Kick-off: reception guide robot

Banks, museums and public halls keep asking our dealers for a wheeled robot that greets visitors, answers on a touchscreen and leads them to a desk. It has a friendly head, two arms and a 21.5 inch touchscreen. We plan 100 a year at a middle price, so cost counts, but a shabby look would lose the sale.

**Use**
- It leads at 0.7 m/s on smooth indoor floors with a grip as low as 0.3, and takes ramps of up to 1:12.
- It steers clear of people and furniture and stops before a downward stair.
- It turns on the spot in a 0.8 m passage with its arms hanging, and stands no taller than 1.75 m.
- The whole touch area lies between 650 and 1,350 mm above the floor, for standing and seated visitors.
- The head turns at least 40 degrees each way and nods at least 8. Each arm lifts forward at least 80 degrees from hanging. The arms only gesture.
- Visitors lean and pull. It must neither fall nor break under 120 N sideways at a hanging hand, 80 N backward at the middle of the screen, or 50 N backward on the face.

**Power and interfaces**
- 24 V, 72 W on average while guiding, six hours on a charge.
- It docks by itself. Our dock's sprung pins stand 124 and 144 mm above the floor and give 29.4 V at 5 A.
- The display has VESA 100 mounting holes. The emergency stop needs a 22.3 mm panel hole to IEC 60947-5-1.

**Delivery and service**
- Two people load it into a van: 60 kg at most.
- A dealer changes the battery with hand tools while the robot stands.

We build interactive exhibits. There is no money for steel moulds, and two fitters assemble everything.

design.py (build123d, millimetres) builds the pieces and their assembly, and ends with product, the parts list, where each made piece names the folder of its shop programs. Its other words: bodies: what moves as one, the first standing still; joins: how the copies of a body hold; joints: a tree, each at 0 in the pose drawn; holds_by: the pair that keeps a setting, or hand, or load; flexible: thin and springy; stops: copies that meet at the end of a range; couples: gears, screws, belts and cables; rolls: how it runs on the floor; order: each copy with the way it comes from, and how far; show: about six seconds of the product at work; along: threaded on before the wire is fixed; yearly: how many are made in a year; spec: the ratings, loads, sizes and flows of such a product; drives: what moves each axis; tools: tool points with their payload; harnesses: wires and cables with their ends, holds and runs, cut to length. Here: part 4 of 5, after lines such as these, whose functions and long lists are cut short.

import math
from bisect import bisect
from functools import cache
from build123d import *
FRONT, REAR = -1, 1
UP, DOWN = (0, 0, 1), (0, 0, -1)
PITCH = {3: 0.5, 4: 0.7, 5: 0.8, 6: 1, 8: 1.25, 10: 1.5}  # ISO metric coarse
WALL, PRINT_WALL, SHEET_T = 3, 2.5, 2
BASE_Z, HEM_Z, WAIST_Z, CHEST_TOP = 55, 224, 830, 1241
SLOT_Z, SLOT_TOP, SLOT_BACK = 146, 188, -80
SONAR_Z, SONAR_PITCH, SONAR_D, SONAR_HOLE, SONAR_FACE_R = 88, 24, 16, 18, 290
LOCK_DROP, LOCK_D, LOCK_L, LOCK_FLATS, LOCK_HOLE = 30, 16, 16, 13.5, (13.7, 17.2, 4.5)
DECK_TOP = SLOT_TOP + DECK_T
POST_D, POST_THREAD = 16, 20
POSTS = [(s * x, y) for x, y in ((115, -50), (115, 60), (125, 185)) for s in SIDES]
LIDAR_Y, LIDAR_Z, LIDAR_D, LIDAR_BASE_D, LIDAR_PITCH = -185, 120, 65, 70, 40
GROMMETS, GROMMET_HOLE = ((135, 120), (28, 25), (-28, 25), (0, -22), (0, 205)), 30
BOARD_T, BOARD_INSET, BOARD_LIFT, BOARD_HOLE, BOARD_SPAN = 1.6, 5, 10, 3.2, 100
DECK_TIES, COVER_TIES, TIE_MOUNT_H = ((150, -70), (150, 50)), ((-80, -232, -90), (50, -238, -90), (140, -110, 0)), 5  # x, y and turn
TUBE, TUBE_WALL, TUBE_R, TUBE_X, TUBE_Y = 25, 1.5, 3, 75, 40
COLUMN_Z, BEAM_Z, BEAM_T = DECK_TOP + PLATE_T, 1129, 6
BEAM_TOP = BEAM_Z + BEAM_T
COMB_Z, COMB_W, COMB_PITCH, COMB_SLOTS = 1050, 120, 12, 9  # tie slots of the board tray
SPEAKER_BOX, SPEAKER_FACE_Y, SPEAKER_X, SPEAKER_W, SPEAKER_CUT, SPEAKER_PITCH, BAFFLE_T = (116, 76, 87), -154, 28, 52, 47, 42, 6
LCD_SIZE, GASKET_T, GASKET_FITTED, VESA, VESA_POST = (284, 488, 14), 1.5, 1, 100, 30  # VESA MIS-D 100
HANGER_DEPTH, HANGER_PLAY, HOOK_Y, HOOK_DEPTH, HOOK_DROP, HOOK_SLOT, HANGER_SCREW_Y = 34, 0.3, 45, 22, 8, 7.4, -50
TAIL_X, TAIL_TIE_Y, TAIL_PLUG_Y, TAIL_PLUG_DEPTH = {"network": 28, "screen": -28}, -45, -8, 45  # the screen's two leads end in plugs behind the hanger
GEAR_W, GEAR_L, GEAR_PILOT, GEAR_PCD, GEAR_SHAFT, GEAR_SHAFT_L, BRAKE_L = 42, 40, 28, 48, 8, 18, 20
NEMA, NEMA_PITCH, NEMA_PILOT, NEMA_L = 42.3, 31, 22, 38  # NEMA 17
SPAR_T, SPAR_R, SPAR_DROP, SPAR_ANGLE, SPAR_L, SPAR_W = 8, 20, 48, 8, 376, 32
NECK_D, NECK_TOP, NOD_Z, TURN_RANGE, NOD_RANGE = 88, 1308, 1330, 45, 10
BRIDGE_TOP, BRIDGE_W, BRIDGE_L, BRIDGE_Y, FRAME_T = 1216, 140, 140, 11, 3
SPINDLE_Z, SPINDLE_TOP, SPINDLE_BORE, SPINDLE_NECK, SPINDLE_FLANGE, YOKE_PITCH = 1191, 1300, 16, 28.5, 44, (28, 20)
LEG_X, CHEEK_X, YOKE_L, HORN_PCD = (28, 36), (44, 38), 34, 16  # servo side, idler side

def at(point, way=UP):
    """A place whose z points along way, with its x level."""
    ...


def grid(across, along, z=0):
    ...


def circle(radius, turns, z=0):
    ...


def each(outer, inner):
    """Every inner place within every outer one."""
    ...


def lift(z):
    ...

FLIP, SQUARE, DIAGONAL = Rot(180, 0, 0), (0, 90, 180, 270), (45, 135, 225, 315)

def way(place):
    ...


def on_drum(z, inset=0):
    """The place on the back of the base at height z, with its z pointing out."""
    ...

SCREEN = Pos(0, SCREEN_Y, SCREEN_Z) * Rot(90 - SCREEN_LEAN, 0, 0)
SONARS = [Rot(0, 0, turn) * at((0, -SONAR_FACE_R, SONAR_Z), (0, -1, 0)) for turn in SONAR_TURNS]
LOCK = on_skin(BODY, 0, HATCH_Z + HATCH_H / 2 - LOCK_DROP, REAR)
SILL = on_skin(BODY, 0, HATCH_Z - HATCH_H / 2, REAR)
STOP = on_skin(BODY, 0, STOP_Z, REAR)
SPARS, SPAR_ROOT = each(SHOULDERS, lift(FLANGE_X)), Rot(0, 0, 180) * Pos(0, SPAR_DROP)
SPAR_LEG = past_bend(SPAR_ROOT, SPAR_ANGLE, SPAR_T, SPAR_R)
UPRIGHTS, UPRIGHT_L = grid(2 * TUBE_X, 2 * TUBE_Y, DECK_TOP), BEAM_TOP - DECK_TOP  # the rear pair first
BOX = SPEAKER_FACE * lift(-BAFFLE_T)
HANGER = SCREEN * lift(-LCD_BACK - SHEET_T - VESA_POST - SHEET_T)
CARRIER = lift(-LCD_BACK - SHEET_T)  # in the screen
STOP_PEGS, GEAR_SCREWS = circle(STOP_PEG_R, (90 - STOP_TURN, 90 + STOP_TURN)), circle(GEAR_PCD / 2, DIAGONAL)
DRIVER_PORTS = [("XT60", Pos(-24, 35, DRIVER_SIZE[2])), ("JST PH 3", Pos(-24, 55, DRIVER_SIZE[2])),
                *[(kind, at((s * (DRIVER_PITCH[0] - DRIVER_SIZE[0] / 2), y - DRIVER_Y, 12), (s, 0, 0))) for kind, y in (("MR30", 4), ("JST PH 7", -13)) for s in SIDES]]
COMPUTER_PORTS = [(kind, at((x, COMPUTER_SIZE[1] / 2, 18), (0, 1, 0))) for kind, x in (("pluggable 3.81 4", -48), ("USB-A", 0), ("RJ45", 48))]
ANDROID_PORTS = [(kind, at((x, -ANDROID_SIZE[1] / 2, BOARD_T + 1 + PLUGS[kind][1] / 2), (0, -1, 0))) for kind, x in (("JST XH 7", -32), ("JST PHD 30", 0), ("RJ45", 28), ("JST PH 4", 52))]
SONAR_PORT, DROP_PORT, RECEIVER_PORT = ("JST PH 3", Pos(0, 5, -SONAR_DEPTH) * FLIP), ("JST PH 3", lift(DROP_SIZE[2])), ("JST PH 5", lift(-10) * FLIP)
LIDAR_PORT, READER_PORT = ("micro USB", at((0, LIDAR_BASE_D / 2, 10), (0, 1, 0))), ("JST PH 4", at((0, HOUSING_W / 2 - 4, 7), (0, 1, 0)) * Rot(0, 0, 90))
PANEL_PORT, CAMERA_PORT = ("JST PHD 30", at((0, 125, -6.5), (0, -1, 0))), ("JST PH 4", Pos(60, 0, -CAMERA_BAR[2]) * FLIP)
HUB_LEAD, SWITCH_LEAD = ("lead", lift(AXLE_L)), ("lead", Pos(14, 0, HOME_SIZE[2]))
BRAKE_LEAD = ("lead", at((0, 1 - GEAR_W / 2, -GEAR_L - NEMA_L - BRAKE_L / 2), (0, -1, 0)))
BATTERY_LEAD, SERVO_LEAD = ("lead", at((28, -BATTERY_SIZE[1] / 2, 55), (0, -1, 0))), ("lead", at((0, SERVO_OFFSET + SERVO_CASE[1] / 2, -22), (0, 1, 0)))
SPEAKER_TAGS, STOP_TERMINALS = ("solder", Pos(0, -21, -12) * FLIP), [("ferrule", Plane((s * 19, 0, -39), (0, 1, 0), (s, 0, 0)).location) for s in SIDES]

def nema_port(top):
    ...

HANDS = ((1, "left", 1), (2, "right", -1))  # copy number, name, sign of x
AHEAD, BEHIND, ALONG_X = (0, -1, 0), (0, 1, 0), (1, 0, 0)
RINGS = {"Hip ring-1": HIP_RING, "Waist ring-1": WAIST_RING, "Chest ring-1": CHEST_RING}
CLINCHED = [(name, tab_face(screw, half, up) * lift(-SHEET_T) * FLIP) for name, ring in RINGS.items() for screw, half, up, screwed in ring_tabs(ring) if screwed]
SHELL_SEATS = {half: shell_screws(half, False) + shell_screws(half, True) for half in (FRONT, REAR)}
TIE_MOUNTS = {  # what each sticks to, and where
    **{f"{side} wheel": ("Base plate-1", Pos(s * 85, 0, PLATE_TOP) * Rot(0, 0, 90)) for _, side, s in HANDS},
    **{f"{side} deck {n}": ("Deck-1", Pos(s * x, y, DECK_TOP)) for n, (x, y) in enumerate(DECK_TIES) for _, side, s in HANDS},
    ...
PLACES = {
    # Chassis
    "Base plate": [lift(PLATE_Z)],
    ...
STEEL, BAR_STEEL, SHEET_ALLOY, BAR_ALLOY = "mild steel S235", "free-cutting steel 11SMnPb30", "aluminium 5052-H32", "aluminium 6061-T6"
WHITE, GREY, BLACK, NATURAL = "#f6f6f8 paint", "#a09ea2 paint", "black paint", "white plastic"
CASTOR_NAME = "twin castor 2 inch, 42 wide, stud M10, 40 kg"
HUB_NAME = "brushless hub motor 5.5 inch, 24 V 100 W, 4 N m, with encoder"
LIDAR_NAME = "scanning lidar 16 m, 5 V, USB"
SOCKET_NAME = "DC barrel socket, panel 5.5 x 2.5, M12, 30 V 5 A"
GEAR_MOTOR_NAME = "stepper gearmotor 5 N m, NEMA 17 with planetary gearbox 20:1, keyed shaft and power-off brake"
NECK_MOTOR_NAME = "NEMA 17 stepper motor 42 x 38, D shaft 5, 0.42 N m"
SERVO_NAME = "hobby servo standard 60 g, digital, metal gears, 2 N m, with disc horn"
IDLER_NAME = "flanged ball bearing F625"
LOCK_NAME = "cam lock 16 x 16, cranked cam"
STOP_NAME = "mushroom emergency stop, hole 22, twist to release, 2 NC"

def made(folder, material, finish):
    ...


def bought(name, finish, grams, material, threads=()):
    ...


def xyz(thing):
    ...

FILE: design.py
def thread(d, start, end, male=False, pitch=None):
    return {"male": male, "d": d, "pitch": pitch or PITCH[d], "from": xyz(start), "to": xyz(end)}


def tapped(places, d, depth):
    return [thread(d, place, place * lift(-depth)) for place in places]


def standoff_threads(d, long, stud=0):
    return tapped([lift(long)], d, 2.5 * d if stud else long) + ([thread(d, (0, 0, 0), (0, 0, -stud), True)] if stud else [])


def every(name, share=1, of=1):
    """The copies of a piece, or one of several equal shares of them."""
    count = len(PLACES[name]) // of
    return [f"{name}-{k + 1}" for k in range((share - 1) * count, share * count)]


def of_side(k, *names):
    return [copy for name in names for copy in every(name, k, 2)]


def place_of(copy):
    name, _, number = copy.rpartition("-")
    return PLACES[name][int(number) - 1]


def put(what, start=None, travel=40):
    step = {"put": [what] if isinstance(what, str) else what}
    return step if start is None else {**step, "from": xyz(start), "travel": travel}


def drive(what, travel=20, sense=1):
    """Steps that bring copies in along their own axes."""
    ways = {}
    for copy in every(what) if isinstance(what, str) else what:
        ways.setdefault(tuple(xyz(way(place_of(copy)) * sense)), []).append(copy)
    return [put(some, start, travel) for start, some in ways.items()]


def mounts_on(host):
    return [f"Tie mount-{k + 1}" for k, (copy, _) in enumerate(TIE_MOUNTS.values()) if copy == host]


def nuts_of(ring):
    return [nut for nut, (name, _) in zip(every("Clinch nut"), CLINCHED) if name == ring]


def reach_in(what, *moves):
    """A step for copies that come in round a corner; the moves go from their place outward."""
    return {"put": what, "path": [xyz(move) for move in moves]}


def group(name, steps, start, travel):
    return [{"group": name, "steps": steps}, put(f"@{name}", start, travel)]


def hinge(name, on, moves, place, axis, **more):
    return {"name": name, "type": "hinge", "on": on, "moves": moves, "at": xyz(place), "axis": xyz(axis), **more}


def bearing(name, k):
    return [f"{name} bearing outer-{k}", f"{name} bearing inner-{k}"]


def wheel_steps(k, side, s):
    return [put(f"Pivot fork-{k}", UP), *drive(of_side(k, "Fork screw")), put(of_side(k, "Bump stop"), UP),
            *group(f"{side} drive", [put(f"Swing arm-{k}"), *drive(of_side(k, "Pivot bush")), put(of_side(k, "Hub stator", "Hub rotor", "Hub tyre"), (s, 0, 0), 60),
                                     put(f"Axle cap-{k}", DOWN), *drive(of_side(k, "Cap screw")), put(f"Castor plate-{k}", DOWN), *drive(of_side(k, "Castor plate screw"))], UP, 120),
            *drive([f"Pivot pin-{k}"], 55), put(f"Pivot clip-{k}", UP),
            *group(f"{side} stop rod", [put(f"Stop rod-{k}"), put(f"Stop pad-{k}", DOWN, 60)], UP, 60), put(f"Rod nut-{k}", DOWN, 15)]


def sonar_steps(half):
    """Each is pushed into the cover's holes from inside."""
    def steps(k):
        return [put(f"Sonar-{k}"), *drive(every("Sonar sleeve", k, len(SONARS))), *drive([f"Sonar bracket-{k}"]), *drive(every("Sonar screw", k, len(SONARS)))]
    return [step for k in SONAR_NUMBERS[half] for step in group(f"sonar {k}", steps(k), -way(SONARS[k - 1]), 30)]


def drop_steps():
    return [step for k in range(1, 5) for step in (
        *group(f"drop sensor {k}", [put(f"Drop bracket-{k}"), *drive([f"Drop sensor-{k}"]), *drive(every("Drop sensor screw", k, 4))], UP, 40), *drive(every("Drop bracket screw", k, 4)))]


def shoulder_steps(k, side, s):
    """Both bearings are pressed onto the shaft by their inner rings; the whole is then pushed into the housing."""
    out, inward = (s, 0, 0), (-s, 0, 0)
    shaft = [put(f"Shoulder shaft-{k}"), put(f"Bearing retainer-{k}", inward, 60), put(bearing("Shoulder", k), inward, 60), put(f"Shoulder circlip-{k}", inward),
             put(f"Encoder ring-{k}", inward), put(bearing("Tail", k), inward)]
    housing = [put(f"Shoulder housing-{k}"), put(of_side(k, "Buffer peg"), out, 50), put(of_side(k, "Shoulder motor", "Shoulder gearhead", "Gearhead shaft", "Gearhead key"), inward),
               *drive(of_side(k, "Gearhead screw"), 60), put(f"Encoder reader-{k}", BEHIND, 60), *drive(of_side(k, "Reader screw")),
               *group(f"{side} shoulder shaft", shaft, out, 60), *drive(of_side(k, "Retainer screw")), *drive([f"Shoulder peg-{k}"], 30), *drive([f"Stop buffer-{k}"])]
    return [*group(f"{side} shoulder", housing, UP, 60), *drive(of_side(k, "Housing screw"))]


def arm_steps(k, side, s):
    along, name = Plane(SPARS[k - 1] * SPAR_LEG).y_dir, side.capitalize()
    hand = [put(f"{name} hand-1"), put(f"Cuff rib-{k}", UP), *drive(of_side(k, "Wrist screw"))]
    spar = [put(f"Spar-{k}"), put(f"Upper rib-{k}", along, SPAR_L), *group(f"{side} hand", hand, along, 90), *drive(of_side(k, "Rib screw"))]
    return [*group(f"{side} spar", spar, (s, 0, 0), 30), *drive(of_side(k, "Flange screw")),
            put(f"{name} sleeve front-1", AHEAD, 90), put(f"{name} sleeve rear-1", BEHIND, 90), *drive(of_side(k, "Sleeve screw"))]


SCREEN_OUT, SONAR_NUMBERS = way(SCREEN), {FRONT: (1, 2, 3), REAR: (4, 5, 6)}
COVER_STEPS = [
    put("Base cover rear-1"), *sonar_steps(REAR),
    *group("charging panel", [put("Charging panel-1"), *drive("Charging contact"), *drive("Contact sleeve"), *drive("Contact screw"),
                              *drive("Main switch", 30), *drive("Charging socket", 30), *drive("Socket nut"), put("Dock receiver-1", AHEAD)], BEHIND, 40)]
COLUMN_STEPS = [
    put("Column foot-1"), put(every("Upright"), UP),
    *[step for name, ring in RINGS.items() for step in group(name[:-2].lower(), [put(name), *drive(nuts_of(name), 6)], UP, BEAM_Z + 40 - ring[0])],
    *group("board tray", [put("Board tray-1"), *drive("Tray nut", 6)], BEHIND, 40), put("Shoulder beam-1", UP),
    *drive("Rivet nut"), *drive(mounts_on("Column foot-1") + mounts_on("Upright-2"))]
NECK_STEPS = [
    put("Neck housing-1"), put(bearing("Neck", 1), DOWN), put("Neck spindle-1", UP, 70),  # pressed in while a tube backs the inner ring from below
    put("Spindle spacer-1", DOWN, 60), put("Neck spacer-1", DOWN, 60), put(bearing("Neck", 2), DOWN),
    put("Neck bridge-1", DOWN), *drive("Neck housing screw"), *drive("Spindle peg"), put("Reference switch-1", DOWN), *drive("Neck switch screw"),
    *group("spindle pulley", [put("Spindle pulley-1"), *drive("Spindle set screw", 8)], DOWN, 40), put("Spindle circlip-1", DOWN, 10),
    *group("neck motor", [put(["Neck motor-1", "Neck motor shaft-1"]), put("Motor pulley-1", UP), *drive("Motor set screw", 8), put(every("Motor spacer"), UP)], DOWN, 80),
    {"put": ["Neck belt-1"], "in_place": "wound"},  # the endless belt is slipped over both pulleys while the motor is still loose
    *drive("Neck motor screw", 35), put("Neck-1", UP, 90), *drive("Neck screw")]
FACE_STEPS = [put("Face-1"), *drive("Eye lens", 25, -1), *drive("Eye board", 15, -1), *drive("Eye screw", 12)]
SCREEN_STEPS = [
    put("Screen carrier-1"), *drive("Carrier nut", 6), put(every("Computer standoff") + every("Back standoff"), SCREEN_OUT), put("Touch panel-1", SCREEN_OUT), *drive("Screen post"),
    *drive(mounts_on("Screen carrier-1")), *drive("Screen computer"), *drive("Screen computer screw"), put("Screen gasket-1", SCREEN_OUT),
    *group("bezel", [put("Screen bezel-1"), *group("camera", [put("Camera bar-1"), *drive("Microphone gasket")], -SCREEN_OUT, 50)], SCREEN_OUT, 60), *drive("Bezel screw"),
    put("Screen back-1", -SCREEN_OUT), *drive("Screen back screw"), put("Screen hanger-1", -SCREEN_OUT), *drive("Screen screw")]
HATCH_STEPS = [put("Hatch-1"), put("Hatch tongue-1", AHEAD), put(["Lock barrel-1", "Lock plug-1"], way(LOCK)), *drive("Lock nut")]
SKIRT_STEPS = [put("Skirt rear-1"), put(["Upper hatch ledge-1", "Lower hatch ledge-1"], AHEAD, 60), {"group": "hatch", "steps": HATCH_STEPS},
               {**reach_in(["@hatch"], Plane(SILL).y_dir * 10, way(SILL) * 60), "turn": {"at": xyz(SILL * lift(-1)), "axis": [-1, 0, 0], "angle": 2.5}},
               put("Lock cam-1", -way(LOCK))]
ORDER = [
    put("Base plate-1"),
    *[step for hand in HANDS for step in wheel_steps(*hand)],
    *[put([f"Castor stem-{k}", f"Castor hood-{k}", f"Castor wheels-{k}"], DOWN) for k in range(1, 5)], *drive("Castor nut"),
    put("Wheel driver-1", UP), *drive(mounts_on("Wheel driver-1")), *drive("Driver screw"),
    put("Battery tray-1", UP), put("Battery pad-1", UP), put("Battery-1", UP), put("Battery strap-1", UP, 90), *drive("Strap screw"),
    *[step for k in range(1, 5) for step in group(f"cover angle {k}", [put(f"Cover angle-{k}"), *drive([f"Angle nut-{k}"], 6)], UP, 40)], *drive("Angle screw"),
    *drive(mounts_on("Base plate-1")),
    put(every("Deck post"), UP), *drive("Post screw"),
    *group("deck", [put("Deck-1"), put(every("Grommet"), UP), put(every("Band standoff"), UP), *drive("Band standoff screw")], UP, 40), *drive(every("Deck screw")[4:], 30),
    *drop_steps(), *drive(mounts_on("Deck-1")),
    put("Navigation computer-1", UP), *drive("Computer screw"), *drive(every("Board standoff")[:6]), put("Chassis board-1", UP), *drive(every("Board screw")[:6]),
    put("Band-1", UP, 60), put(every("Hem block"), UP), *drive("Band screw"),
    *group("base cover front", [put("Base cover front-1"), put(every("Cover block"), DOWN), *sonar_steps(FRONT), *drive(mounts_on("Base cover front-1"))], AHEAD, 300),
    *drive("Cover screw"),
    *group("lidar", [put("Lidar riser-1"), put(["Lidar base-1", "Lidar window-1"], UP), *drive("Lidar screw")], DOWN, 140), *drive("Riser screw"),
    *group("base cover rear", COVER_STEPS, BEHIND, 300), *drive("Rear cover screw"),
    *group("column", COLUMN_STEPS, UP, 60), *[reach_in(every("Deck screw")[k - 1:4:2], (0, 0, 80), (200 * s, 0, 0)) for k, _, s in HANDS],
    *drive(every("Board standoff")[6:]), put("Body board-1", BEHIND), *drive(every("Board screw")[6:]),
    *group("speakers", [put("Speaker box-1"), put("Baffle-1", AHEAD), *drive("Speaker", 40), *drive("Speaker screw")], DOWN, 40), *drive("Speaker box screw"),
    *[step for hand in HANDS for step in shoulder_steps(*hand)],
    *group("neck", NECK_STEPS, UP, 90), *drive("Bridge screw"),
    put("Yoke-1", UP), *drive("Yoke screw"), put(["Nod servo-1", "Servo horn-1"], (1, 0, 0)), *drive("Servo screw"),
    put("Head frame-1", UP, 70), *drive(mounts_on("Head frame-1"), 60), *drive("Horn screw"), put("Idler washer-1", (-1, 0, 0)), put(bearing("Idler", 1), (-1, 0, 0)), *drive("Idler screw", 40),
    *drive("Nod stop screw"), *drive("Yoke nut", 10),
    *group("screen bracket", [put("Screen bracket-1"), *drive("Bracket nut", 6), *drive("Hook screw")], AHEAD, 60), *drive("Bracket screw", 40),
    put("Skirt front-1", AHEAD, 280), put("Chest front-1", AHEAD, 200), *drive(every("Shell washer")[:len(SHELL_SEATS[FRONT])]), *drive("Front shell screw"),
    {"group": "screen", "steps": SCREEN_STEPS}, reach_in(["@screen"], Plane(SCREEN).y_dir * HOOK_DROP, SCREEN_OUT * 60), *drive("Hanger screw"),
    *group("chest rear", [put("Chest rear-1"), put(["Stop button body-1", "Stop button head-1"], way(STOP)), *drive("Stop button nut"),
                          put("Stop button contacts-1", -way(STOP))], BEHIND, 140),
    *group("skirt rear", SKIRT_STEPS, BEHIND, 280), *drive(every("Shell washer")[len(SHELL_SEATS[FRONT]):]), *drive("Rear shell screw"), *drive("Hem screw"),
    *[step for hand in HANDS for step in arm_steps(*hand)],
    *group("face", FACE_STEPS, AHEAD, 60), *drive("Face screw"),
    *group("hair", [put("Hair front-1"), put("Hair rim-1", BEHIND, 130), *drive("Hair insert"), put("Hair hoop-1", BEHIND), *drive("Hoop insert")], AHEAD, 170),
    *drive("Fringe screw"), *drive("Hoop screw"),
    put("Hair rear-1", BEHIND, 140), *drive("Hair screw"),
]
JOINS = [  # every metal thread without a nylon-insert nut takes medium thread locker, or a cyanoacrylate thread locker where its screw or nut touches plastic
    *[[tube, plate, "weld"] for tube in every("Upright") for plate in ("Column foot-1", *RINGS, "Shoulder beam-1")],  # MIG fillets
    *[[tube, "Board tray-1", "weld"] for tube in every("Upright")[:2]],
    *[[nut, ring, "press"] for ring in RINGS for nut in nuts_of(ring)], *[[nut, "Board tray-1", "press"] for nut in every("Tray nut")],
    *[[nut, f"Upright-{k + 2}", "crimp"] for k, _, _ in HANDS for nut in of_side(k, "Rivet nut")],
    *[[copy, "Base plate-1", "glue"] for copy in every("Bump stop")], *[[copy, host, "glue"] for copy, (host, _) in zip(every("Tie mount"), TIE_MOUNTS.values())],
    *[[copy, "Base cover front-1", "glue"] for copy in every("Cover block") + every("Sonar bracket", 1, 2)],
    *[[copy, "Base cover rear-1", "glue"] for copy in every("Charging panel") + every("Sonar bracket", 2, 2)],
    *[[sleeve, sonar, "press"] for k, sonar in enumerate(every("Sonar"), 1) for sleeve in every("Sonar sleeve", k, len(SONARS))],
    *[[nut, angle, "press"] for nut, angle in zip(every("Angle nut"), every("Cover angle"))], *[[nut, "Screen bracket-1", "press"] for nut in every("Bracket nut")],
    *[[block, "Skirt front-1", "glue"] for block in every("Hem block", 2, 2)],
    *[[grommet, "Deck-1", "snap"] for grommet in every("Grommet")],
    *[[copy, "Screen carrier-1", "press"] for copy in every("Computer standoff") + every("Back standoff") + every("Carrier nut")],
    *[[lens, "Face-1", "glue"] for lens in every("Eye lens")],
    ["Hair rim-1", "Hair front-1", "glue"], ["Hair hoop-1", "Hair front-1", "glue"],
    *[[insert, "Hair rim-1", "press"] for insert in every("Hair insert")], *[[insert, "Hair hoop-1", "press"] for insert in every("Hoop insert")],  # knurled, and melted in
    *[[copy, "Neck housing-1", "press"] for copy in every("Neck bearing outer")],  # a push fit in H7, shut in between lip, spacer and bridge
    *[[copy, "Neck spindle-1", "press"] for copy in ("Neck bearing inner-1", "Spindle peg-1")], ["Neck bearing inner-2", "Neck spindle-1", "glue"],  # retaining compound
    *[join for k, side, _ in HANDS for join in (
        *[[bush, f"Swing arm-{k}", "press"] for bush in of_side(k, "Pivot bush")], [f"Pivot clip-{k}", f"Pivot pin-{k}", "snap"], [f"Stop pad-{k}", f"Stop rod-{k}", "glue"],
        *[[copy, f"Shoulder housing-{k}", "press"] for copy in of_side(k, "Shoulder bearing outer")],  # a push fit in H7, under the retainer
        *[[peg, f"Shoulder housing-{k}", "press"] for peg in of_side(k, "Buffer peg")],
        *[[copy, f"Shoulder shaft-{k}", "press"] for copy in of_side(k, "Shoulder bearing inner", "Tail bearing inner")], [f"Shoulder circlip-{k}", f"Shoulder shaft-{k}", "snap"],
        *[[copy, f"Shoulder shaft-{k}", "glue"] for copy in of_side(k, "Encoder ring", "Shoulder peg")],  # retaining compound
        [f"Stop buffer-{k}", f"Shoulder peg-{k}", "press"],
        *[[rib, f"{side.capitalize()} sleeve front-1", "glue"] for rib in of_side(k, "Upper rib", "Cuff rib")])],
    ["Battery pad-1", "Battery tray-1", "glue"], ["Main switch-1", "Charging panel-1", "snap"], ["Dock receiver-1", "Charging panel-1", "glue"],
    ["Spindle circlip-1", "Neck spindle-1", "snap"], ["Idler bearing outer-1", "Head frame-1", "glue"],  # retaining compound
    ["Upper hatch ledge-1", "Skirt rear-1", "glue"], ["Lower hatch ledge-1", "Skirt rear-1", "glue"], ["Baffle-1", "Speaker box-1", "glue"], ["Hatch tongue-1", "Hatch-1", "glue"],
    ["Screen gasket-1", "Touch panel-1", "glue"], ["Camera bar-1", "Screen bezel-1", "glue"], ["Microphone gasket-1", "Camera bar-1", "glue"],
]

# ================================================================ Wiring
# Rails. The battery (24 V, 20 Ah) feeds the chassis board through a 25 A fuse. From there:
#   WHEELS 24 V 8.4 A (21 A for moments), behind two 30 A motor relays in series: wheel driver, which feeds both hub motors and reads their hall sensors and encoders
#   MOTORS 24 V 2.1 A, behind the relays and a 5 A fuse: trunk, three DRV8825 on the body board, shoulder and neck motors at 1.2 A, shoulder brakes, the nod servo's own converter
#   +24V   24 V 2.4 A, behind a 5 A fuse and the main switch: the converters of both boards
#   chassis +12V 1.1 A: navigation computer (and the lidar on its USB), relay coils; chassis +5V 0.5 A: sonars, drop sensors, dock receiver
#   body +12V 2 A: screen computer, panel and camera; body +5V 2.8 A at the loudest: amplifiers, eyes, shoulder encoders, reference switch
# One contact of the stop button lies in the circuit of the relay coils, so every drive loses its supply, a resistor brakes the wheels and springs close the shoulder brakes.
# The other contact tells the controllers, which share a CAN bus with the wheel driver. The deck is tied to GND at one screw of the chassis board.
# Guiding takes 72 W: electronics 47, traction 15, neck 4, and 6 for arms and nod, which move a third of the time. Nine tenths of the pack's 480 Wh last 6 h.
# A 29.4 V 5 A charger leaves the pack 3.4 A while the robot is on, and fills it in about 6 h.
def sensor(*signals):
    return ("+SENSORS", "GND", *signals)


def sensors(kind, numbers):
    return sum((sensor(f"{kind}{n}") for n in numbers), ())


def windings(n):
    return tuple(f"M{n}_{end}" for end in ("A2", "A1", "B1", "B2"))


CHASSIS_SOCKETS = {
    1: ("XT60-M", ("GND", "BATTERY")), 2: ("XT60-F", ("GND", "WHEELS")), 3: ("Micro-Fit", ("LIVE", "SOCKET", "DOCK", "+24V", "GND", "GND")),
    4: ("XH", ("+COMPUTER", "GND", "TX", "RX")), 5: ("PH", ("CANH", "CANL", "GND")), 6: ("Micro-Fit", ("MOTORS", "+24V", "STOP_FEED", "CANH", "GND", "GND", "STOP_LOOP", "CANL")),
    **{n: ("PHD", sensors("SONAR", SONAR_NUMBERS[half]) + ("",)) for n, half in ((7, FRONT), (8, REAR))},
    9: ("PH", sensor("IR1", "IR2", "IR3")), **{k + 9: ("PH", sensors("DROP", (k, k + 2))) for k in (1, 2)}}
BODY_SOCKETS = {
    1: CHASSIS_SOCKETS[6], **{n + 1: ("XH", windings(n) + (f"+BRAKE{n}", f"BRAKE{n}")) for n in (1, 2)},
    4: ("XH", windings(3)), **{n + 4: ("PH", sensor(f"ENC_A{n}", f"ENC_B{n}")) for n in (1, 2)}, 7: ("PH", sensor("HOME")),
    8: ("XH", ("+SERVO", "GND", "PULSE") + 2 * ("+SENSORS", "EYES") + ("",)), 9: ("PH", ("STOP_FEED", "STOP_LOOP", "STOP", "GND")),
    10: ("XH", ("+SCREEN", "GND", "TX", "RX", "AUDIO_L", "AUDIO_R", "AUDIO_REF")), 11: ("PH", ("LEFT+", "LEFT-", "RIGHT+", "RIGHT-"))}
CHASSIS, UPPER = "Chassis board-1", "Body board-1"


def on_board(board, n, **more):
    return {"board": board, "ref": f"J{n}", **more}


def on_unit(copy, port, **more):
    mouth = Plane(place_of(copy) * port[1])
    return {"on": copy, "by": port[0], "at": xyz(mouth.origin), "out": xyz(mouth.z_dir), "row": xyz(mouth.x_dir), **more}


def tie(copy, point, along, **more):
    return {"tie": copy, "at": xyz(point), "along": xyz(along), **more}


def breakout(point, along=UP):
    return {"at": xyz(point), "along": xyz(along)}


def on_mount(name, d):
    """A bundle of diameter d on a tie mount."""
    mount = TIE_MOUNTS[name][1]
    return tie(f"Tie mount-{list(TIE_MOUNTS).index(name) + 1}", mount * lift(TIE_MOUNT_H + d / 2), Plane(mount).y_dir)


def on_upright(k, z, d, face=(-1, 0), **more):
    """face counts outward from the column's middle."""
    x, y, _ = UPRIGHTS[k - 1].position
    return tie(f"Upright-{k}", (x + face[0] * math.copysign(TUBE + d, x) / 2, y + face[1] * math.copysign(TUBE + d, y) / 2, z), UP, **more)


def on_post(k, z, d, face, **more):
    return tie(f"Deck post-{k}", Vector(*POSTS[k - 1], z) + Vector(*face) * (POST_D + d) / 2, UP, **more)


def on_cover(turn, d):
    place = Rot(0, 0, turn) * on_drum(SONAR_Z + 8, WALL + d / 2)
    return {"by": "tape", "on": "Base cover rear-1", "at": xyz(place), "along": xyz(Plane(place).x_dir)}


def on_comb(bar, d):
    return tie("Board tray-1", (bar * COMB_PITCH, TUBE_Y + (TUBE - d) / 2, COMB_Z), UP)


def comb_window(bar):
    return [bar * COMB_PITCH, TUBE_Y + TUBE / 2 + 6, COMB_Z - 35]


def on_carrier(x, y, d):
    return {"by": "tape", "on": "Screen carrier-1", "at": xyz(SCREEN * CARRIER * Pos(x, y, -d / 2)), "along": xyz(Plane(SCREEN).y_dir)}


def run(*via, cover=None):
    return {"via": list(via), **({"cover": cover} if cover else {})}


def wires(nets, start, end, size, amps, first=1):
    """Pin by pin, from the pin first onward at the start."""
    signals = ("yellow", "green", "blue", "white", "grey", "violet")
    return [[net, f"{start}.{first + k}", f"{end}.{k + 1}", f"{size} {'black' if net == 'GND' else 'red' if net[0] == '+' or amps > 5 else signals[k % 6]}", amps]
            for k, net in enumerate(nets)]


def hub_harness(k, side, s):
    return {"name": f"{side} wheel", "after": "Tie mount-1",
            "ends": {"hub": on_unit(f"Hub stator-{k}", HUB_LEAD, pitch=1), "power": on_unit("Wheel driver-1", DRIVER_PORTS[k + 1]), "sense": on_unit("Wheel driver-1", DRIVER_PORTS[k + 3])},
            "holds": {"tie": on_mount(f"{side} wheel", 7)},
            "runs": [run("hub", 95, "tie", cover="braid"), run("tie", 40, "power"), run("tie", 50, "sense")],
            "wires": wires("UVW", "hub", "power", "AWG18 silicone", 4.2) + wires(sensor("HALL_U", "HALL_V", "HALL_W", "A", "B"), "hub", "sense", "AWG28 silicone", 0.05, 4)}


def sensor_wires(n, amps):
    """Three wires from a socket of the chassis board to each of its sensors."""
    return [wire for k, name in enumerate(CHASSIS_SOCKETS[n][1][2::3]) for wire in wires(sensor(name), "board", name, "AWG26", amps, 3 * k + 1)]


def drop_harness(k, side, s):
    return {"name": f"{side} drop sensors", "after": "Board screw-1",
            "ends": {"board": on_board(CHASSIS, k + 9, keyed="each reaches only its own socket"), **{f"DROP{n}": on_unit(f"Drop sensor-{n}", DROP_PORT) for n in (k, k + 2)}},
            "holds": {"front": on_mount(f"{side} deck 0", 3), "rear": on_mount(f"{side} deck 1", 3)},
            "runs": [run(f"DROP{k}", 130, "front", 125, "rear", 115, "board", cover="twisted"), run(f"DROP{k + 2}", 125, "board", cover="twisted")],
            "wires": sensor_wires(k + 9, 0.07)}


def sonar_harness(name, half, n, after, closed, holds, *runs):
    return {"name": f"{name} sonars", "after": after, "holds": holds, "runs": list(runs), "wires": sensor_wires(n, 0.03),
            "ends": {"board": on_board(CHASSIS, n, after=closed, keyed="labelled"), **{f"SONAR{k}": on_unit(f"Sonar-{k}", SONAR_PORT, keyed="labelled") for k in SONAR_NUMBERS[half]}}}


def encoder_harness(k, side, s):
    return {"name": f"{side} shoulder encoder", "after": f"Housing screw-{4 * k}",
            "ends": {"board": on_board(UPPER, k + 4, keyed="labelled"), "encoder": on_unit(f"Encoder reader-{k}", READER_PORT)},
            "holds": {"upright": on_upright(k, 1098, 3, (0, -1)), "comb": on_comb(3.5 * s, 3)},
            "runs": [run("encoder", 115, [s * 120, 48, 1124], [s * 95, 18, 1118], "upright", 80, [s * 54, 22, 1078], "comb", 120, comb_window(3.5 * s), [s * 54, 92, 985], "board", cover="twisted")],
            "wires": wires(BODY_SOCKETS[k + 4][1], "board", "encoder", "AWG26", 0.03)}


def stepper_harness(n, name, motor, port, bar, *via, brake=()):
    """brake: the way from the motor's brake to the comb."""
    return {"name": name, "after": "Bridge screw-1", "holds": {"comb": on_comb(bar, 4)},
            "ends": {"board": on_board(UPPER, n + 1, keyed="labelled"), "motor": on_unit(motor, port), **({"brake": on_unit(motor, BRAKE_LEAD, pitch=1.5)} if brake else {})},
            "runs": [run("motor", *via, "comb", 90, comb_window(bar), "board", cover="twisted"), *([run("brake", *brake, "comb", cover="twisted")] if brake else [])],
            "wires": [[net, start, f"motor.{pin}", *rest] for (net, start, _, *rest), pin in zip(wires(windings(n), "board", "motor", "AWG24", 1.2), (1, 4, 3, 6))]
            + wires(BODY_SOCKETS[n + 1][1][4:], "board", "brake", "AWG24", 0.15, 5)}


def cable(kind, d, start, end, nets, pins, amps=0.01):
    """A cable whose cores join the given pins of two like sockets."""
    return {"kind": kind, "d": d, "from": start, "to": end,
            "cores": [[net, str(pin), str(pin), colour.strip(), amps] for pin, (net, _, _, colour, _) in enumerate(wires(nets, start, end, "", amps), 1) if pin in pins]}


def parting(name, kind, tail):
    """One half of the plug pair at which the screen parts from the body."""
    return {"by": kind, "at": xyz(HANGER * Pos(TAIL_X[name], TAIL_PLUG_Y, -TAIL_PLUG_DEPTH)), "out": xyz(SCREEN_OUT if tail else -SCREEN_OUT), "row": ALONG_X,
            "mates": f"{name}.plug" if tail else f"{name} tail.plug"}


def patch_cable(start, end):
    return {"cables": [{"kind": "Cat6 slim patch cable", "d": 4, "from": start, "to": end, "amps": 0.05}]}


def screen_cores(start, end):
    nets = BODY_SOCKETS[10][1]
    return {"wires": wires(nets, start, end, "AWG22", 2)[:2] + wires(nets, start, end, "AWG26", 0.01)[2:4],
            "cables": [cable("3x0.08 screened audio cable", 2.6, start, end, nets, (5, 6, 7))]}


SERVICE_LOOP = 260  # the screen is plugged in while it is held 150 off its hooks
HARNESSES = [
    *[harness(*hand) for harness in (hub_harness, drop_harness, encoder_harness) for hand in HANDS],
    sonar_harness("front", FRONT, 7, mounts_on("Base cover front-1")[-1], "Cover screw-1",
                  {**{f"t{n}": on_mount(f"cover {n}", 3 + n) for n in range(3)}, "post": on_post(3, 135, 5, (1, 0), after="Cover screw-1")},
                  run("SONAR3", 115, "t0", 135, "t1", 180, "t2", 205, [138, 0, 105], "post", 170, [*GROMMETS[0], DECK_TOP], "board", cover="twisted"),
                  run("SONAR1", 90, "t1", cover="twisted"), run("SONAR2", 125, "t2", cover="twisted")),
    sonar_harness("rear", REAR, 8, "@charging panel", "Rear cover screw-4",
                  {**{f"{side} {n}": on_cover(-s * turn, 3) for n, turn in enumerate((40, 20)) for _, side, s in HANDS}, "fork": breakout((-20, 228, 130))},
                  run("SONAR5", 115, "left 0", 100, "left 1", 135, "fork", cover="twisted"), run("SONAR6", 115, "right 0", 100, "right 1", 100, "fork", cover="twisted"),
                  run("SONAR4", 70, "fork", 145, [-6, GROMMETS[4][1], DECK_TOP], "board", cover="twisted")),
    {"name": "battery", "after": "Deck screw-1",
     "ends": {"pack": on_unit("Battery-1", BATTERY_LEAD, pitch=5), "board": on_board(CHASSIS, 1)}, "holds": {"tie": on_upright(1, 255, 8)},
     "runs": [run("pack", 180, [*GROMMETS[1], DECK_TOP], "tie", 112, [52, 66, 284], "board")],
     "wires": wires(CHASSIS_SOCKETS[1][1], "board", "pack", "AWG12 silicone", 12.9)},
    {"name": "wheel driver", "after": "Driver screw-1",
     "ends": {"power": on_unit("Wheel driver-1", DRIVER_PORTS[0]), "bus": on_unit("Wheel driver-1", DRIVER_PORTS[1]),
              "feed": on_board(CHASSIS, 2, after="Deck screw-1"), "can": on_board(CHASSIS, 5, after="Deck screw-1")},
     "holds": {"join": breakout((*GROMMETS[2], 160)), "tie": on_upright(2, 255, 8, after="Deck screw-1")},
     "runs": [run("power", 53, "join", 110, [*GROMMETS[2], DECK_TOP], "tie", 112, [-44, 62, 286], "feed"), run("bus", 70, "join", cover="twisted"),
              run("tie", 125, [-50, 62, 282], "can", cover="twisted")],
     "wires": wires(CHASSIS_SOCKETS[2][1], "feed", "power", "AWG12 silicone", 8.4) + wires(CHASSIS_SOCKETS[5][1], "can", "bus", "AWG26", 0.05)},
    {"name": "charging panel", "after": "Dock receiver-1",
     "ends": {"switch": on_unit("Main switch-1", ("spade 6.3", lift(-17) * FLIP * Rot(0, 0, 90)), pitch=8),
              "socket": on_unit("Charging socket-1", ("solder", lift(-18.5) * FLIP * Rot(0, 0, 90)), pitch=6),
              "plus": on_unit("Contact screw-1", ("ring M4", at((0, 0, 0), (-1, 0, 0))), row=AHEAD), "minus": on_unit("Contact screw-4", ("ring M4", at((0, 0, 0), ALONG_X)), row=AHEAD),
              "receiver": on_unit("Dock receiver-1", RECEIVER_PORT), "power": on_board(CHASSIS, 3, after="Rear cover screw-4"), "sense": on_board(CHASSIS, 9, after="Rear cover screw-4")},
     "holds": {"low": breakout((0, 230, 152), (0, -0.8, 0.6)), "high": breakout((*GROMMETS[4], 215))},
     "runs": [*[run(end, 80, "low") for end in ("switch", "socket", "plus", "minus")], run("receiver", 55, "low"),
              run("low", 85, [*GROMMETS[4], SLOT_TOP], "high", cover="braid"), run("high", 45, "power"), run("high", 45, "sense")],
     "wires": [[net, f"power.{k + 1}", end, f"AWG18 {'black' if net == 'GND' else 'red'}", 3 if "switch" in end else 5]
               for k, (net, end) in enumerate(zip(CHASSIS_SOCKETS[3][1], ("switch.1", "socket.1", "plus.1", "switch.2", "socket.2", "minus.1")))]
     + wires(CHASSIS_SOCKETS[9][1], "sense", "receiver", "AWG26", 0.02)},
    {"name": "lidar", "after": "Riser screw-1",
     "ends": {"lidar": on_unit("Lidar base-1", LIDAR_PORT), "computer": on_unit("Navigation computer-1", COMPUTER_PORTS[1])},
     "holds": {"tie": on_mount("lidar", 4)},
     "runs": [run("lidar", 70, "tie", 220, [*GROMMETS[3], DECK_TOP], [0, -55, 228], "computer")],
     "cables": [{"kind": "USB cable", "d": 3.5, "from": "lidar", "to": "computer", "amps": 0.6}]},

    {"name": "navigation computer", "after": "Deck screw-2",
     "ends": {"board": on_board(CHASSIS, 4), "computer": on_unit("Navigation computer-1", COMPUTER_PORTS[0])},
     "holds": {"tie": on_mount("computer", 4)},
     "runs": [run("computer", 145, [-95, -75, 210], "tie", 125, "board", cover="twisted")],
     "wires": wires(CHASSIS_SOCKETS[4][1], "board", "computer", "AWG24", 0.95)},
    {"name": "trunk", "after": "Body board-1",
     "ends": {"low": on_board(CHASSIS, 6), "high": on_board(UPPER, 1)}, "holds": {f"t{k}": on_upright(2, 350 + 140 * k, 7) for k in range(4)},
     "runs": [run("low", 150, "t0", 142, "t1", 142, "t2", 142, "t3", 140, [-36, 88, WAIST_Z], "high", cover="braid")],
     "wires": [[net, f"low.{pin}", f"high.{pin}", *wire] for pin, net, *wire in (
         (1, "MOTORS", "AWG20 orange", 2.1), (2, "+24V", "AWG20 red", 1.7), (3, "STOP_FEED", "AWG24 brown", 0.2),
         (5, "GND", "AWG20 black", 1.9), (6, "GND", "AWG20 black", 1.9), (7, "STOP_LOOP", "AWG24 blue", 0.2))],
     "cables": [cable("2x0.22 twisted pair CAN cable", 3, "low", "high", CHASSIS_SOCKETS[6][1], (4, 8), 0.05)]},
    {"name": "speakers", "after": "Speaker box-1",
     "ends": {"board": on_board(UPPER, 11, after="@speakers"), **{side: on_unit(f"Speaker-{k}", SPEAKER_TAGS, pitch=6) for k, side, _ in HANDS}},
     "holds": {"seal": {"by": "glue", "on": "Speaker box-1", "at": xyz(BOX * lift(WALL / 2 - SPEAKER_BOX[2])), "along": BEHIND},
               **{f"t{k}": on_upright(1, 570 + 105 * k, 4, after="@speakers") for k in range(3)}},
     "runs": [run("left", 128, "seal"), run("right", 128, "seal"), run("seal", 148, "t0", 107, "t1", 107, "t2", 125, [36, 84, WAIST_Z], "board", cover="twisted")],
     "wires": [wire for k, side, _ in HANDS for wire in wires(BODY_SOCKETS[11][1][2 * k - 2:2 * k], "board", side, "AWG24", 0.6, 2 * k - 1)]},
    *[stepper_harness(k, f"{side} shoulder motor", f"Shoulder motor-{k}", nema_port(-GEAR_L), 2.5 * s, 110, brake=(115,)) for k, side, s in HANDS],
    stepper_harness(3, "neck motor", "Neck motor-1", nema_port(0), 1.5, 120, [10, 44, BEAM_Z]),
    {"name": "neck switch", "after": "Bridge screw-1",
     "ends": {"board": on_board(UPPER, 7), "switch": on_unit("Reference switch-1", SWITCH_LEAD, pitch=1)},
     "holds": {"comb": on_comb(0.5, 2)},
     "runs": [run("switch", 170, [-18, 34, BEAM_Z], "comb", 115, comb_window(0.5), [4, 90, 985], "board")],
     "wires": wires(BODY_SOCKETS[7][1], "board", "switch", "AWG26", 0.02)},
    {"name": "head", "after": "Yoke nut-1",
     "ends": {"board": on_board(UPPER, 8, fitted_in_place=True), "servo": on_unit("Nod servo-1", SERVO_LEAD, pitch=1.2),
              **{side: on_board(f"Eye board-{k}", 1, after="Face screw-1", keyed="alike, and may be swapped") for k, side, _ in HANDS}},
     "holds": {"comb": on_comb(-1.5, 4), "beam": tie("Shoulder beam-1", (0, 24, BEAM_Z - 2), BEHIND),
               "yoke": tie("Yoke-1", (FRAME_T + 2 - LEG_X[1], 12, NOD_Z + 14), UP), "brow": on_mount("brow", 3)},
     "runs": [run("board", 90, comb_window(-1.5), "comb", 100, [-6, 46, 1116], "beam", 258, [0, 2, BEAM_TOP], [0, 0, SPINDLE_Z], [0, 0, SPINDLE_TOP], "yoke"),
              run("yoke", 140, [-28, -30, 1410], "brow"), run("yoke", 62, "servo"), run("brow", 90, [30, -50, 1410], "left"), run("brow", 115, [20, -48, 1412], "right")],
     "wires": wires(BODY_SOCKETS[8][1][:3], "board", "servo", "AWG22 silicone", 2.5)
     + [wire for k, side, _ in HANDS for wire in wires(("+SENSORS>+5V", "EYES"), "board", side, "AWG28 silicone", 0.04, 2 + 2 * k)]},
    {"name": "stop button", "after": "Hanger screw-2",
     "ends": {"board": on_board(UPPER, 9), **{side: on_unit("Stop button contacts-1", STOP_TERMINALS[k - 1], pitch=10) for k, side, _ in HANDS}},
     "holds": {"fork": breakout((0, 98, 1000))},
     "runs": [run("board", 50, "fork"), run("fork", 60, "left"), run("fork", 60, "right")],
     "wires": [[net, f"board.{k + 1}", end, "AWG24 yellow", 0.2] for k, (net, end) in enumerate(zip(BODY_SOCKETS[9][1], ("left.1", "right.1", "left.2", "right.2")))]},
    {"name": "network", "after": "Bracket screw-1", **patch_cable("computer", "plug"),
     "ends": {"computer": on_unit("Navigation computer-1", COMPUTER_PORTS[2]), "plug": parting("network", "RJ45", False)},
     "holds": {f"t{k}": on_upright(3, 290 + 145 * k, 5) for k in range(5)},
     "runs": [run("computer", 115, "t0", 147, "t1", 147, "t2", 147, "t3", 147, "t4", SERVICE_LOOP, [50, -32, 950], [36, 14, 945], [28, -20, 910], "plug")]},
    {"name": "network tail", "after": "Screen computer screw-1", **patch_cable("screen", "plug"),
     "ends": {"screen": on_unit("Screen computer-1", ANDROID_PORTS[2]), "plug": parting("network", "RJ45", True)},
     "holds": {"tie": on_mount("network tail", 4)}, "runs": [run("screen", 34, "tie", 70, "plug")]},
    {"name": "screen", "after": "Bracket screw-1", **screen_cores("board", "plug"),
     "ends": {"board": on_board(UPPER, 10), "plug": parting("screen", "JST SM 7", False)},
     "holds": {"rear": on_mount("screen", 5), "front": on_upright(4, 885, 5)},
     "runs": [run("board", 150, [-52, 96, 872], "rear", 120, [-72, 0, 846], "front", SERVICE_LOOP, [-50, -32, 960], [-36, 14, 950], [-28, -20, 912], "plug", cover="braid")]},
    {"name": "screen tail", "after": "Screen computer screw-1", **screen_cores("screen", "plug"),
     "ends": {"screen": on_unit("Screen computer-1", ANDROID_PORTS[0]), "plug": parting("screen", "JST SM 7", True)},
     "holds": {"tie": on_mount("screen tail", 5)}, "runs": [run("screen", 55, "tie", 80, "plug", cover="braid")]},
    {"name": "panel link", "after": "Screen computer screw-1",
     "ends": {"computer": on_unit("Screen computer-1", ANDROID_PORTS[1]), "panel": on_unit("Touch panel-1", PANEL_PORT)},
     "holds": {"tape": on_carrier(0, 10, 6)},
     "runs": [run("computer", 115, "tape", 120, "panel")],
     "cables": [{"kind": "LVDS panel cable of screened twisted pairs, with backlight and touch cores", "d": 6, "from": "computer", "to": "panel", "amps": 1.5}]},
    {"name": "camera", "after": "Bezel screw-1",
     "ends": {"computer": on_unit("Screen computer-1", ANDROID_PORTS[3]), "camera": on_unit("Camera bar-1", CAMERA_PORT)},
     "holds": {"low": on_carrier(66, -30, 2.6), "middle": on_carrier(66, 65, 2.6), "high": on_carrier(66, 180, 2.6)},
     "runs": [run("computer", 75, "low", 96, "middle", 116, "high", 80, "camera")],
     "cables": [{"kind": "USB cable, screened twisted pair", "d": 2.6, "from": "computer", "to": "camera", "amps": 0.3}]},
]

product = {
    "name": "Reception guide robot",
    "yearly": 100,
    "pieces": {
        "Base plate": made("base_plate", STEEL, BLACK),
        "Castor stem": bought(CASTOR_NAME, "zinc steel", 23, "zinc steel", [thread(10, (0, 0, 0), (0, 0, 20), True)]),
        "Castor hood": bought(CASTOR_NAME, "black plastic", 28, "pa6"),
        "Castor wheels": bought(CASTOR_NAME, "black plastic", 35, "pa6"),
        "Castor nut": {"bought": "ISO7040 M10"},
        "Pivot fork": made("pivot_fork", BAR_ALLOY, "aluminium"),
        "Fork screw": {"bought": "ISO7380 M6x14"},
        "Bump stop": {"bought": "FOOT 10x3"},
        "Swing arm": made("swing_arm", BAR_ALLOY, "aluminium"),
        "Pivot bush": bought("flanged plain bush 10 x 12 x 10, flange 18, plastic", "grey plastic", 0.7, "pom"),
        "Hub stator": bought(HUB_NAME, "steel", 1300, "steel"),
        "Hub rotor": bought(HUB_NAME, BLACK, 850, "aluminium"),
        "Hub tyre": bought(HUB_NAME, "black rubber", 270, "polyurethane"),
        "Axle cap": made("axle_cap", "steel C45", "zinc steel"),
        "Cap screw": {"bought": "ISO7380 M6x20"},
        "Pivot pin": made("pivot_pin", BAR_STEEL, "zinc steel"),
        "Pivot clip": {"bought": "DIN6799 8"},
        "Castor plate": made("castor_plate", STEEL, "zinc steel"),
        "Castor plate screw": {"bought": "ISO7380 M6x16"},
        "Stop rod": made("stop_rod", BAR_STEEL, "zinc steel"),
        "Stop pad": made("stop_pad", "rubber NR", "black rubber"),
        "Rod nut": {"bought": "ISO7040 M6"},
        "Wheel driver": bought("dual hub servo driver 24 V 2 x 15 A, CAN", "black paint", 420, "aluminium"),
        "Driver screw": {"bought": "ISO7380 M4x6"},
        "Battery tray": made("battery_tray", SHEET_ALLOY, "aluminium"),
        "Battery pad": made("battery_pad", "foam", "black foam"),
        "Battery": bought("lithium battery pack 7S 24 V 20 Ah, with 30 A protection board and thermistor", "blue plastic", 3100, "lithium cells"),
        "Battery strap": made("battery_strap", SHEET_ALLOY, "aluminium"),
        "Strap screw": {"bought": "ISO7380 M4x8"},
        "Lidar riser": made("lidar_riser", SHEET_ALLOY, "aluminium"),
        "Lidar base": bought(LIDAR_NAME, "black plastic", 130, "pc", tapped(each(grid(LIDAR_PITCH, LIDAR_PITCH), FLIP), 3, 8)),
        "Lidar window": bought(LIDAR_NAME, "#5a1420 plastic", 60, "pc"),
        "Lidar screw": {"bought": "ISO7380 M3x8"},
        "Riser screw": {"bought": "ISO7380 M4x6"},
        "Drop bracket": made("drop_bracket", SHEET_ALLOY, "aluminium"),
        "Drop bracket screw": {"bought": "ISO7380 M4x6"},
        "Drop sensor": bought("infrared time-of-flight drop sensor 5 V, 2 degree beam, 250 readings a second, switching output", "black plastic", 5, "abs"),
        "Drop sensor screw": {"bought": "ISO7380 M3x6"},
        "Tie mount": bought("self-adhesive cable tie mount 19 x 19", "white plastic", 1, "pa6"),
        "Deck post": made("deck_post", BAR_STEEL, "zinc steel"),
        "Post screw": {"bought": "ISO7380 M8x16"},
        "Base cover front": made("base_cover_front", "ABS", WHITE),
        "Base cover rear": made("base_cover_rear", "ABS", WHITE),
        "Cover block": made("cover_block", "ABS", NATURAL),
        "Cover screw": {"bought": "TAPPING 3.5x13"},
        "Cover angle": made("cover_angle", SHEET_ALLOY, "aluminium"),
        "Angle nut": {"bought": "CLINCH M4"},
        "Angle screw": {"bought": "ISO7380 M4x6"},
        "Rear cover screw": {"bought": "ISO7380 M4x10"},
        "Sonar bracket": made("sonar_bracket", "ABS", NATURAL),
        "Sonar": bought("ultrasonic range sensor 40 kHz 5 V, two 16 mm transducers", "black plastic", 14, "abs"),
        "Sonar sleeve": made("sonar_sleeve", "rubber NR", "black rubber"),
        "Sonar screw": {"bought": "TAPPING 2.9x9.5"},
        "Charging panel": made("charging_panel", "ABS", WHITE),
        "Charging contact": made("charging_contact", "brass C360", "nickel"),
        "Contact sleeve": bought("brass spacer 6 x 4.2 x 2.5", "brass", 0.3, "brass"),
        "Contact screw": {"bought": "ISO7380 M4x8"},
        "Main switch": bought("round rocker switch, hole 23, on-off, 16 A 250 V", "black plastic", 7, "pa6"),
        "Charging socket": bought(SOCKET_NAME, "nickel", 6, "brass", [thread(12, (0, 0, 0), (0, 0, -14), True, 1)]),
        "Socket nut": bought("panel nut M12 x 1", "nickel", 2, "brass", [thread(12, (0, 0, 0), (0, 0, 4.3), False, 1)]),
        "Dock receiver": bought("infrared dock receiver 5 V, three eyes", "black plastic", 8, "pc"),
        "Deck": made("deck", STEEL, "light grey paint"),
        "Grommet": bought("rubber grommet, hole 30, bore 24, panel 3", "black rubber", 4, "rubber"),
        "Band standoff": bought("hexagon standoff M4 x 30", "brass", 7.5, "brass", standoff_threads(4, HEM_Z - WALL - DECK_TOP)),
        "Band standoff screw": {"bought": "ISO10642 M4x10"},
        "Deck screw": {"bought": "ISO4762 M8x20"},
        "Band": made("band", "ABS", WHITE),
        "Hem block": made("hem_block", "ABS", NATURAL),
        "Band screw": {"bought": "ISO7380 M4x16"},
        "Navigation computer": bought("fanless navigation computer 12 V 8 W, four cores, 4 GB", "dark grey paint", 450, "aluminium"),
        "Computer screw": {"bought": "ISO7380 M3x6"},
        "Board standoff": bought("hexagon standoff male-female M3 x 10", "brass", 2.2, "brass", standoff_threads(3, BOARD_LIFT, 6)),
        "Chassis board": made("chassis_board", "FR4", "green plastic"),
        "Body board": made("body_board", "FR4", "green plastic"),
        "Board screw": {"bought": "ISO7380 M3x6"},
        "Column foot": made("column_foot", STEEL, BLACK),
        "Upright": made("upright", STEEL, BLACK),
        "Hip ring": made("hip_ring", STEEL, BLACK),
        "Waist ring": made("waist_ring", STEEL, BLACK),
        "Chest ring": made("chest_ring", STEEL, BLACK),
        "Board tray": made("board_tray", STEEL, BLACK),
        "Shoulder beam": made("shoulder_beam", STEEL, BLACK),
        "Clinch nut": {"bought": "CLINCH M4"},
        "Tray nut": {"bought": "CLINCH M3"},
        "Speaker box": made("speaker_box", "ABS", "black plastic"),
        "Baffle": made("baffle", "ABS", "black plastic"),
        "Speaker": bought("square loudspeaker 2 inch, 4 ohm 5 W", "black plastic", 75, "steel"),
        "Speaker screw": {"bought": "TAPPING 2.9x9.5"},
        "Speaker box screw": {"bought": "TAPPING 3.5x13"},
        "Shoulder housing": made("shoulder_housing", BAR_ALLOY, "aluminium"),
        "Buffer peg": bought("hardened dowel pin 6 m6 x 40, steel, ISO 8734", "ground steel", 8.8, "steel"),
        "Shoulder motor": bought(GEAR_MOTOR_NAME, BLACK, 420, "steel"),
        "Shoulder gearhead": bought(GEAR_MOTOR_NAME, "steel", 340, "steel", tapped(GEAR_SCREWS, 3, 8)),
        "Gearhead shaft": bought(GEAR_MOTOR_NAME, "ground steel", 12, "steel"),
        "Gearhead key": bought(GEAR_MOTOR_NAME, "steel", 0.7, "steel"),
        "Gearhead screw": {"bought": "ISO4762 M3x20"},
        "Encoder reader": bought("absolute magnetic encoder read head 5 V, 14 bit, clock and data", "black plastic", 4, "pbt"),
        "Reader screw": {"bought": "ISO7380 M3x12"},
        "Shoulder shaft": made("shoulder_shaft", "alloy steel 42CrMo4", "zinc steel"),
        "Bearing retainer": made("bearing_retainer", SHEET_ALLOY, "aluminium"),
        "Shoulder bearing outer": {"bought": "BEARING 6003"},
        "Shoulder bearing inner": {"bought": "BEARING 6003"},
        "Shoulder circlip": bought("shaft circlip DIN 471 17 x 1, groove 16.2 x 1.1", "blackened steel", 1, "spring steel"),
        "Encoder ring": bought("absolute magnetic encoder ring 32, bore 17", "blackened steel", 21, "steel"),
        "Tail bearing outer": {"bought": "BEARING 6002"},
        "Tail bearing inner": {"bought": "BEARING 6002"},
        "Retainer screw": {"bought": "ISO7380 M3x8"},
        "Shoulder peg": bought("hardened dowel pin 8 m6 x 40, steel, ISO 8734", "ground steel", 15.7, "steel"),
        "Stop buffer": made("stop_buffer", "rubber NR", "black rubber"),
        "Housing screw": {"bought": "ISO4762 M5x16"},
        "Spar": made("spar", BAR_ALLOY, "aluminium"),
        "Flange screw": {"bought": "ISO4017 M4x14"},
        "Upper rib": made("upper_rib", "ABS", NATURAL),
        "Cuff rib": made("cuff_rib", "ABS", NATURAL),
        "Rib screw": {"bought": "ISO7380 M4x10"},
        "Left hand": made("left_hand", "ABS", WHITE),
        "Right hand": made("right_hand", "ABS", WHITE),
        "Wrist screw": {"bought": "TAPPING 3.5x16"},
        "Left sleeve front": made("left_sleeve_front", "ABS", WHITE),
        "Left sleeve rear": made("left_sleeve_rear", "ABS", WHITE),
        "Right sleeve front": made("right_sleeve_front", "ABS", WHITE),
        "Right sleeve rear": made("right_sleeve_rear", "ABS", WHITE),
        "Sleeve screw": {"bought": "TAPPING 2.9x13"},
        "Neck bridge": made("neck_bridge", SHEET_ALLOY, "aluminium"),
        "Bridge screw": {"bought": "ISO7380 M4x8"},
        "Neck housing": made("neck_housing", BAR_ALLOY, "aluminium"),
        "Neck housing screw": {"bought": "ISO7380 M4x8"},
        "Neck bearing outer": {"bought": "BEARING 6805"},
        "Neck bearing inner": {"bought": "BEARING 6805"},
        "Neck spacer": made("neck_spacer", BAR_ALLOY, "aluminium"),
        "Spindle spacer": made("spindle_spacer", BAR_ALLOY, "aluminium"),
        "Neck spindle": made("neck_spindle", BAR_ALLOY, "aluminium"),
        "Spindle peg": bought("hardened dowel pin 5 m6 x 16, steel, ISO 8734", "ground steel", 2.4, "steel"),
        "Reference switch": bought("end-sensing inductive proximity switch 5 V NPN, flush mounting, range 2", "orange plastic", 8, "pbt"),
        "Neck switch screw": {"bought": "ISO7380 M3x10"},
        "Spindle pulley": bought("toothed pulley GT2 80T, 21 long, bore 25", "aluminium", 52, "aluminium", [thread(4, (0, 19, 12.5), (0, 12.5, 12.5))]),
        "Spindle set screw": {"bought": "ISO4026 M4x10"},
        "Spindle circlip": bought("shaft circlip DIN 471 25 x 1.2, groove 23.9 x 1.3", "blackened steel", 2, "spring steel"),
        "Neck motor": bought(NECK_MOTOR_NAME, BLACK, 276, "steel", tapped(grid(NEMA_PITCH, NEMA_PITCH), 3, 5)),
        "Neck motor shaft": bought(NECK_MOTOR_NAME, "ground steel", 5, "steel"),
        "Motor pulley": bought("toothed pulley GT2 16T, 16 long, bore 5", "aluminium", 3.3, "aluminium", [thread(3, (0, 6.5, 12.5), (0, 2.5, 12.5))]),
        "Motor set screw": {"bought": "ISO4026 M3x4"},
        "Neck belt": {**bought("timing belt GT2, 6 wide, endless, 232 long", "black rubber", 2, "rubber"), "flexible": True},
        "Motor spacer": bought("aluminium spacer 6 x 3.2 x 23", "aluminium", 1.3, "aluminium"),
        "Neck motor screw": {"bought": "ISO7380 M3x30"},
        "Neck": made("neck", "ABS", WHITE),
        "Neck screw": {"bought": "TAPPING 3.5x13"},
        "Yoke": made("yoke", SHEET_ALLOY, "aluminium"),
        "Yoke screw": {"bought": "ISO7380 M3x8"},
        "Nod servo": bought(SERVO_NAME, "black plastic", 59, "pa6"),
        "Servo horn": bought(SERVO_NAME, "aluminium", 5, "aluminium", tapped(circle(HORN_PCD / 2, DIAGONAL, CHEEK_X[0] - LEG_X[0]), 3, 3)),
        "Servo screw": {"bought": "ISO7380 M3x6"},
        "Head frame": made("head_frame", SHEET_ALLOY, "aluminium"),
        "Horn screw": {"bought": "ISO7380 M3x6"},
        "Idler bearing outer": bought(IDLER_NAME, "steel", 4, "steel"),
        "Idler bearing inner": bought(IDLER_NAME, "steel", 1.5, "steel"),
        "Idler washer": {"bought": "ISO7089 M5"},
        "Idler screw": {"bought": "ISO4762 M5x16"},
        "Nod stop screw": {"bought": "ISO4762 M5x10"},
        "Yoke nut": {"bought": "ISO7040 M5"},
        "Face": made("face", "PA12", WHITE),
        "Eye lens": made("eye_lens", "acrylic", "#14506a plastic"),
        "Eye board": made("eye_board", "FR4", "green plastic"),
        "Eye screw": {"bought": "TAPPING 2.9x9.5"},
        "Face screw": {"bought": "TAPPING 3.5x13"},
        "Hair front": made("hair_front", "ABS", GREY),
        "Hair rim": made("hair_rim", "ABS", GREY),
        "Hair hoop": made("hair_hoop", "PETG", "grey plastic"),
        "Hair insert": {"bought": "INSERT M4x6"},
        "Fringe screw": {"bought": "ISO7380 M4x8"},
        "Hoop insert": {"bought": "INSERT M4x6"},
        "Hoop screw": {"bought": "ISO7380 M4x8"},
        "Hair rear": made("hair_rear", "ABS", GREY),
        "Hair screw": {"bought": "TAPPING 2.9x9.5"},
        "Skirt front": made("skirt_front", "ABS", WHITE),
        "Skirt rear": made("skirt_rear", "ABS", WHITE),
        "Chest front": made("chest_front", "ABS", WHITE),
        "Chest rear": made("chest_rear", "ABS", WHITE),
        "Shell washer": bought("large or penny washer ISO7093 M4, 12 x 1, zinc steel", "zinc steel", 0.8, "zinc steel"),
        "Front shell screw": {"bought": "ISO7380 M4x12"},
        "Rear shell screw": {"bought": "ISO7380 M4x12"},
        "Hem screw": {"bought": "TAPPING 3.5x13"},
        "Upper hatch ledge": made("upper_hatch_ledge", "ABS", NATURAL),
        "Lower hatch ledge": made("lower_hatch_ledge", "ABS", NATURAL),
        "Hatch": made("hatch", "ABS", WHITE),
        "Hatch tongue": made("hatch_tongue", "ABS", NATURAL),
        "Lock barrel": bought(LOCK_NAME, "chrome", 10, "zinc", [thread(LOCK_D, (0, 0, 0), (0, 0, -LOCK_L), True, 1)]),
        "Lock plug": bought(LOCK_NAME, "chrome", 9, "zinc"),
        "Lock nut": bought(LOCK_NAME, "zinc steel", 2, "steel", [thread(LOCK_D, (0, 0, 0), (0, 0, 2.5), False, 1)]),
        "Lock cam": bought(LOCK_NAME, "zinc steel", 6, "steel"),
        "Stop button body": bought(STOP_NAME, "yellow plastic", 14, "pa6", [thread(22, (0, 0, -13), (0, 0, 0), True, 1.5)]),
        "Stop button head": bought(STOP_NAME, "red plastic", 14, "pa6"),
        "Stop button nut": bought(STOP_NAME, "grey plastic", 4, "pa6", [thread(22, (0, 0, 0), (0, 0, 6), False, 1.5)]),
        "Stop button contacts": bought(STOP_NAME, "grey plastic", 28, "pa6"),
        "Screen bracket": made("screen_bracket", STEEL, BLACK),
        "Bracket screw": {"bought": "ISO4762 M5x16"},
        "Bracket nut": {"bought": "CLINCH M4"},
        "Hook screw": {"bought": "ISO4762 M4x10"},
        "Rivet nut": bought("blind rivet nut M5, flat head, sheet 0.5-3, steel", "zinc steel", 2, "zinc steel", [thread(5, (0, 0, -6.5), (0, 0, -12))]),
        "Touch panel": bought("21.5 inch LCD 1920 x 1080 with capacitive touch glass, 12 V 18 W", "#0b1240 plastic", 2900, "glass and steel", tapped(each(grid(VESA, VESA), FLIP), 4, 8)),
        "Screen carrier": made("screen_carrier", SHEET_ALLOY, "aluminium"),
        "Screen post": bought("hexagon standoff male-female M4 x 30, steel", "zinc steel", 9, "steel", standoff_threads(4, VESA_POST, 8)),
        "Computer standoff": {"bought": "STANDOFF M3x10"},
        "Back standoff": {"bought": "STANDOFF M3x25"},
        "Screen computer": bought("Android single-board computer 12 V 6 W, 2 GB, with heat sink", "green plastic", 140, "fr4"),
        "Screen computer screw": {"bought": "ISO7380 M3x6"},
        "Screen gasket": made("screen_gasket", "foam", "black foam"),
        "Screen bezel": made("screen_bezel", "ABS", WHITE),
        "Camera bar": bought("USB camera 2 MP with four microphones, 5 V", "black plastic", 15, "fr4"),
        "Microphone gasket": made("microphone_gasket", "foam", "black foam"),
        "Carrier nut": {"bought": "CLINCH M3"},
        "Bezel screw": {"bought": "ISO7380 M3x8"},
        "Screen back": made("screen_back", "ABS", WHITE),
        "Screen back screw": {"bought": "ISO7380 M3x8"},
        "Screen hanger": made("screen_hanger", STEEL, BLACK),
        "Screen screw": {"bought": "ISO4762 M4x10"},
        "Hanger screw": {"bought": "ISO4762 M4x10"},
    },
    "bodies": {
        "frame": ["Base plate-1"],
        **{name: members for k, side, _ in HANDS for name, members in (
            (f"{side} swing arm", of_side(k, "Swing arm", "Pivot bush", "Hub stator", "Axle cap", "Cap screw", "Castor plate", "Castor plate screw")
             + [f"Castor {piece}-{k + 2}" for piece in ("stem", "nut")]),
            (f"{side} wheel", of_side(k, "Hub rotor", "Hub tyre")),
            (f"{side} arm", of_side(k, "Shoulder shaft", "Gearhead shaft", "Gearhead key", "Shoulder peg", "Stop buffer", "Shoulder bearing inner", "Tail bearing inner", "Shoulder circlip", "Encoder ring",
                                    "Spar", "Flange screw", "Upper rib", "Cuff rib", "Rib screw", "Wrist screw", "Sleeve screw")
             + [f"{side.capitalize()} {piece}-1" for piece in ("hand", "sleeve front", "sleeve rear")]))},
        **{f"castor {k} {piece}": [f"Castor {piece}-{k}"] for k in range(1, 5) for piece in ("hood", "wheels")},
        "neck": [copy for name in (
            "Neck spindle", "Spindle spacer", "Spindle peg", "Neck bearing inner", "Spindle pulley", "Spindle set screw", "Spindle circlip", "Yoke", "Yoke screw", "Nod servo", "Servo screw",
            "Idler bearing inner", "Idler washer", "Idler screw", "Nod stop screw", "Yoke nut") for copy in every(name)],
        "neck rotor": ["Neck motor shaft-1", "Motor pulley-1", "Motor set screw-1"],
        "head": mounts_on("Head frame-1") + [copy for name in (
            "Head frame", "Servo horn", "Horn screw", "Idler bearing outer", "Face", "Eye lens", "Eye board", "Eye screw", "Face screw",
            "Hair front", "Hair rim", "Hair hoop", "Hair insert", "Fringe screw", "Hoop insert", "Hoop screw", "Hair rear", "Hair screw") for copy in every(name)],
        "stop button": ["Stop button head-1"],
        "lock": ["Lock plug-1", "Lock cam-1"],
    },
    "joins": JOINS,
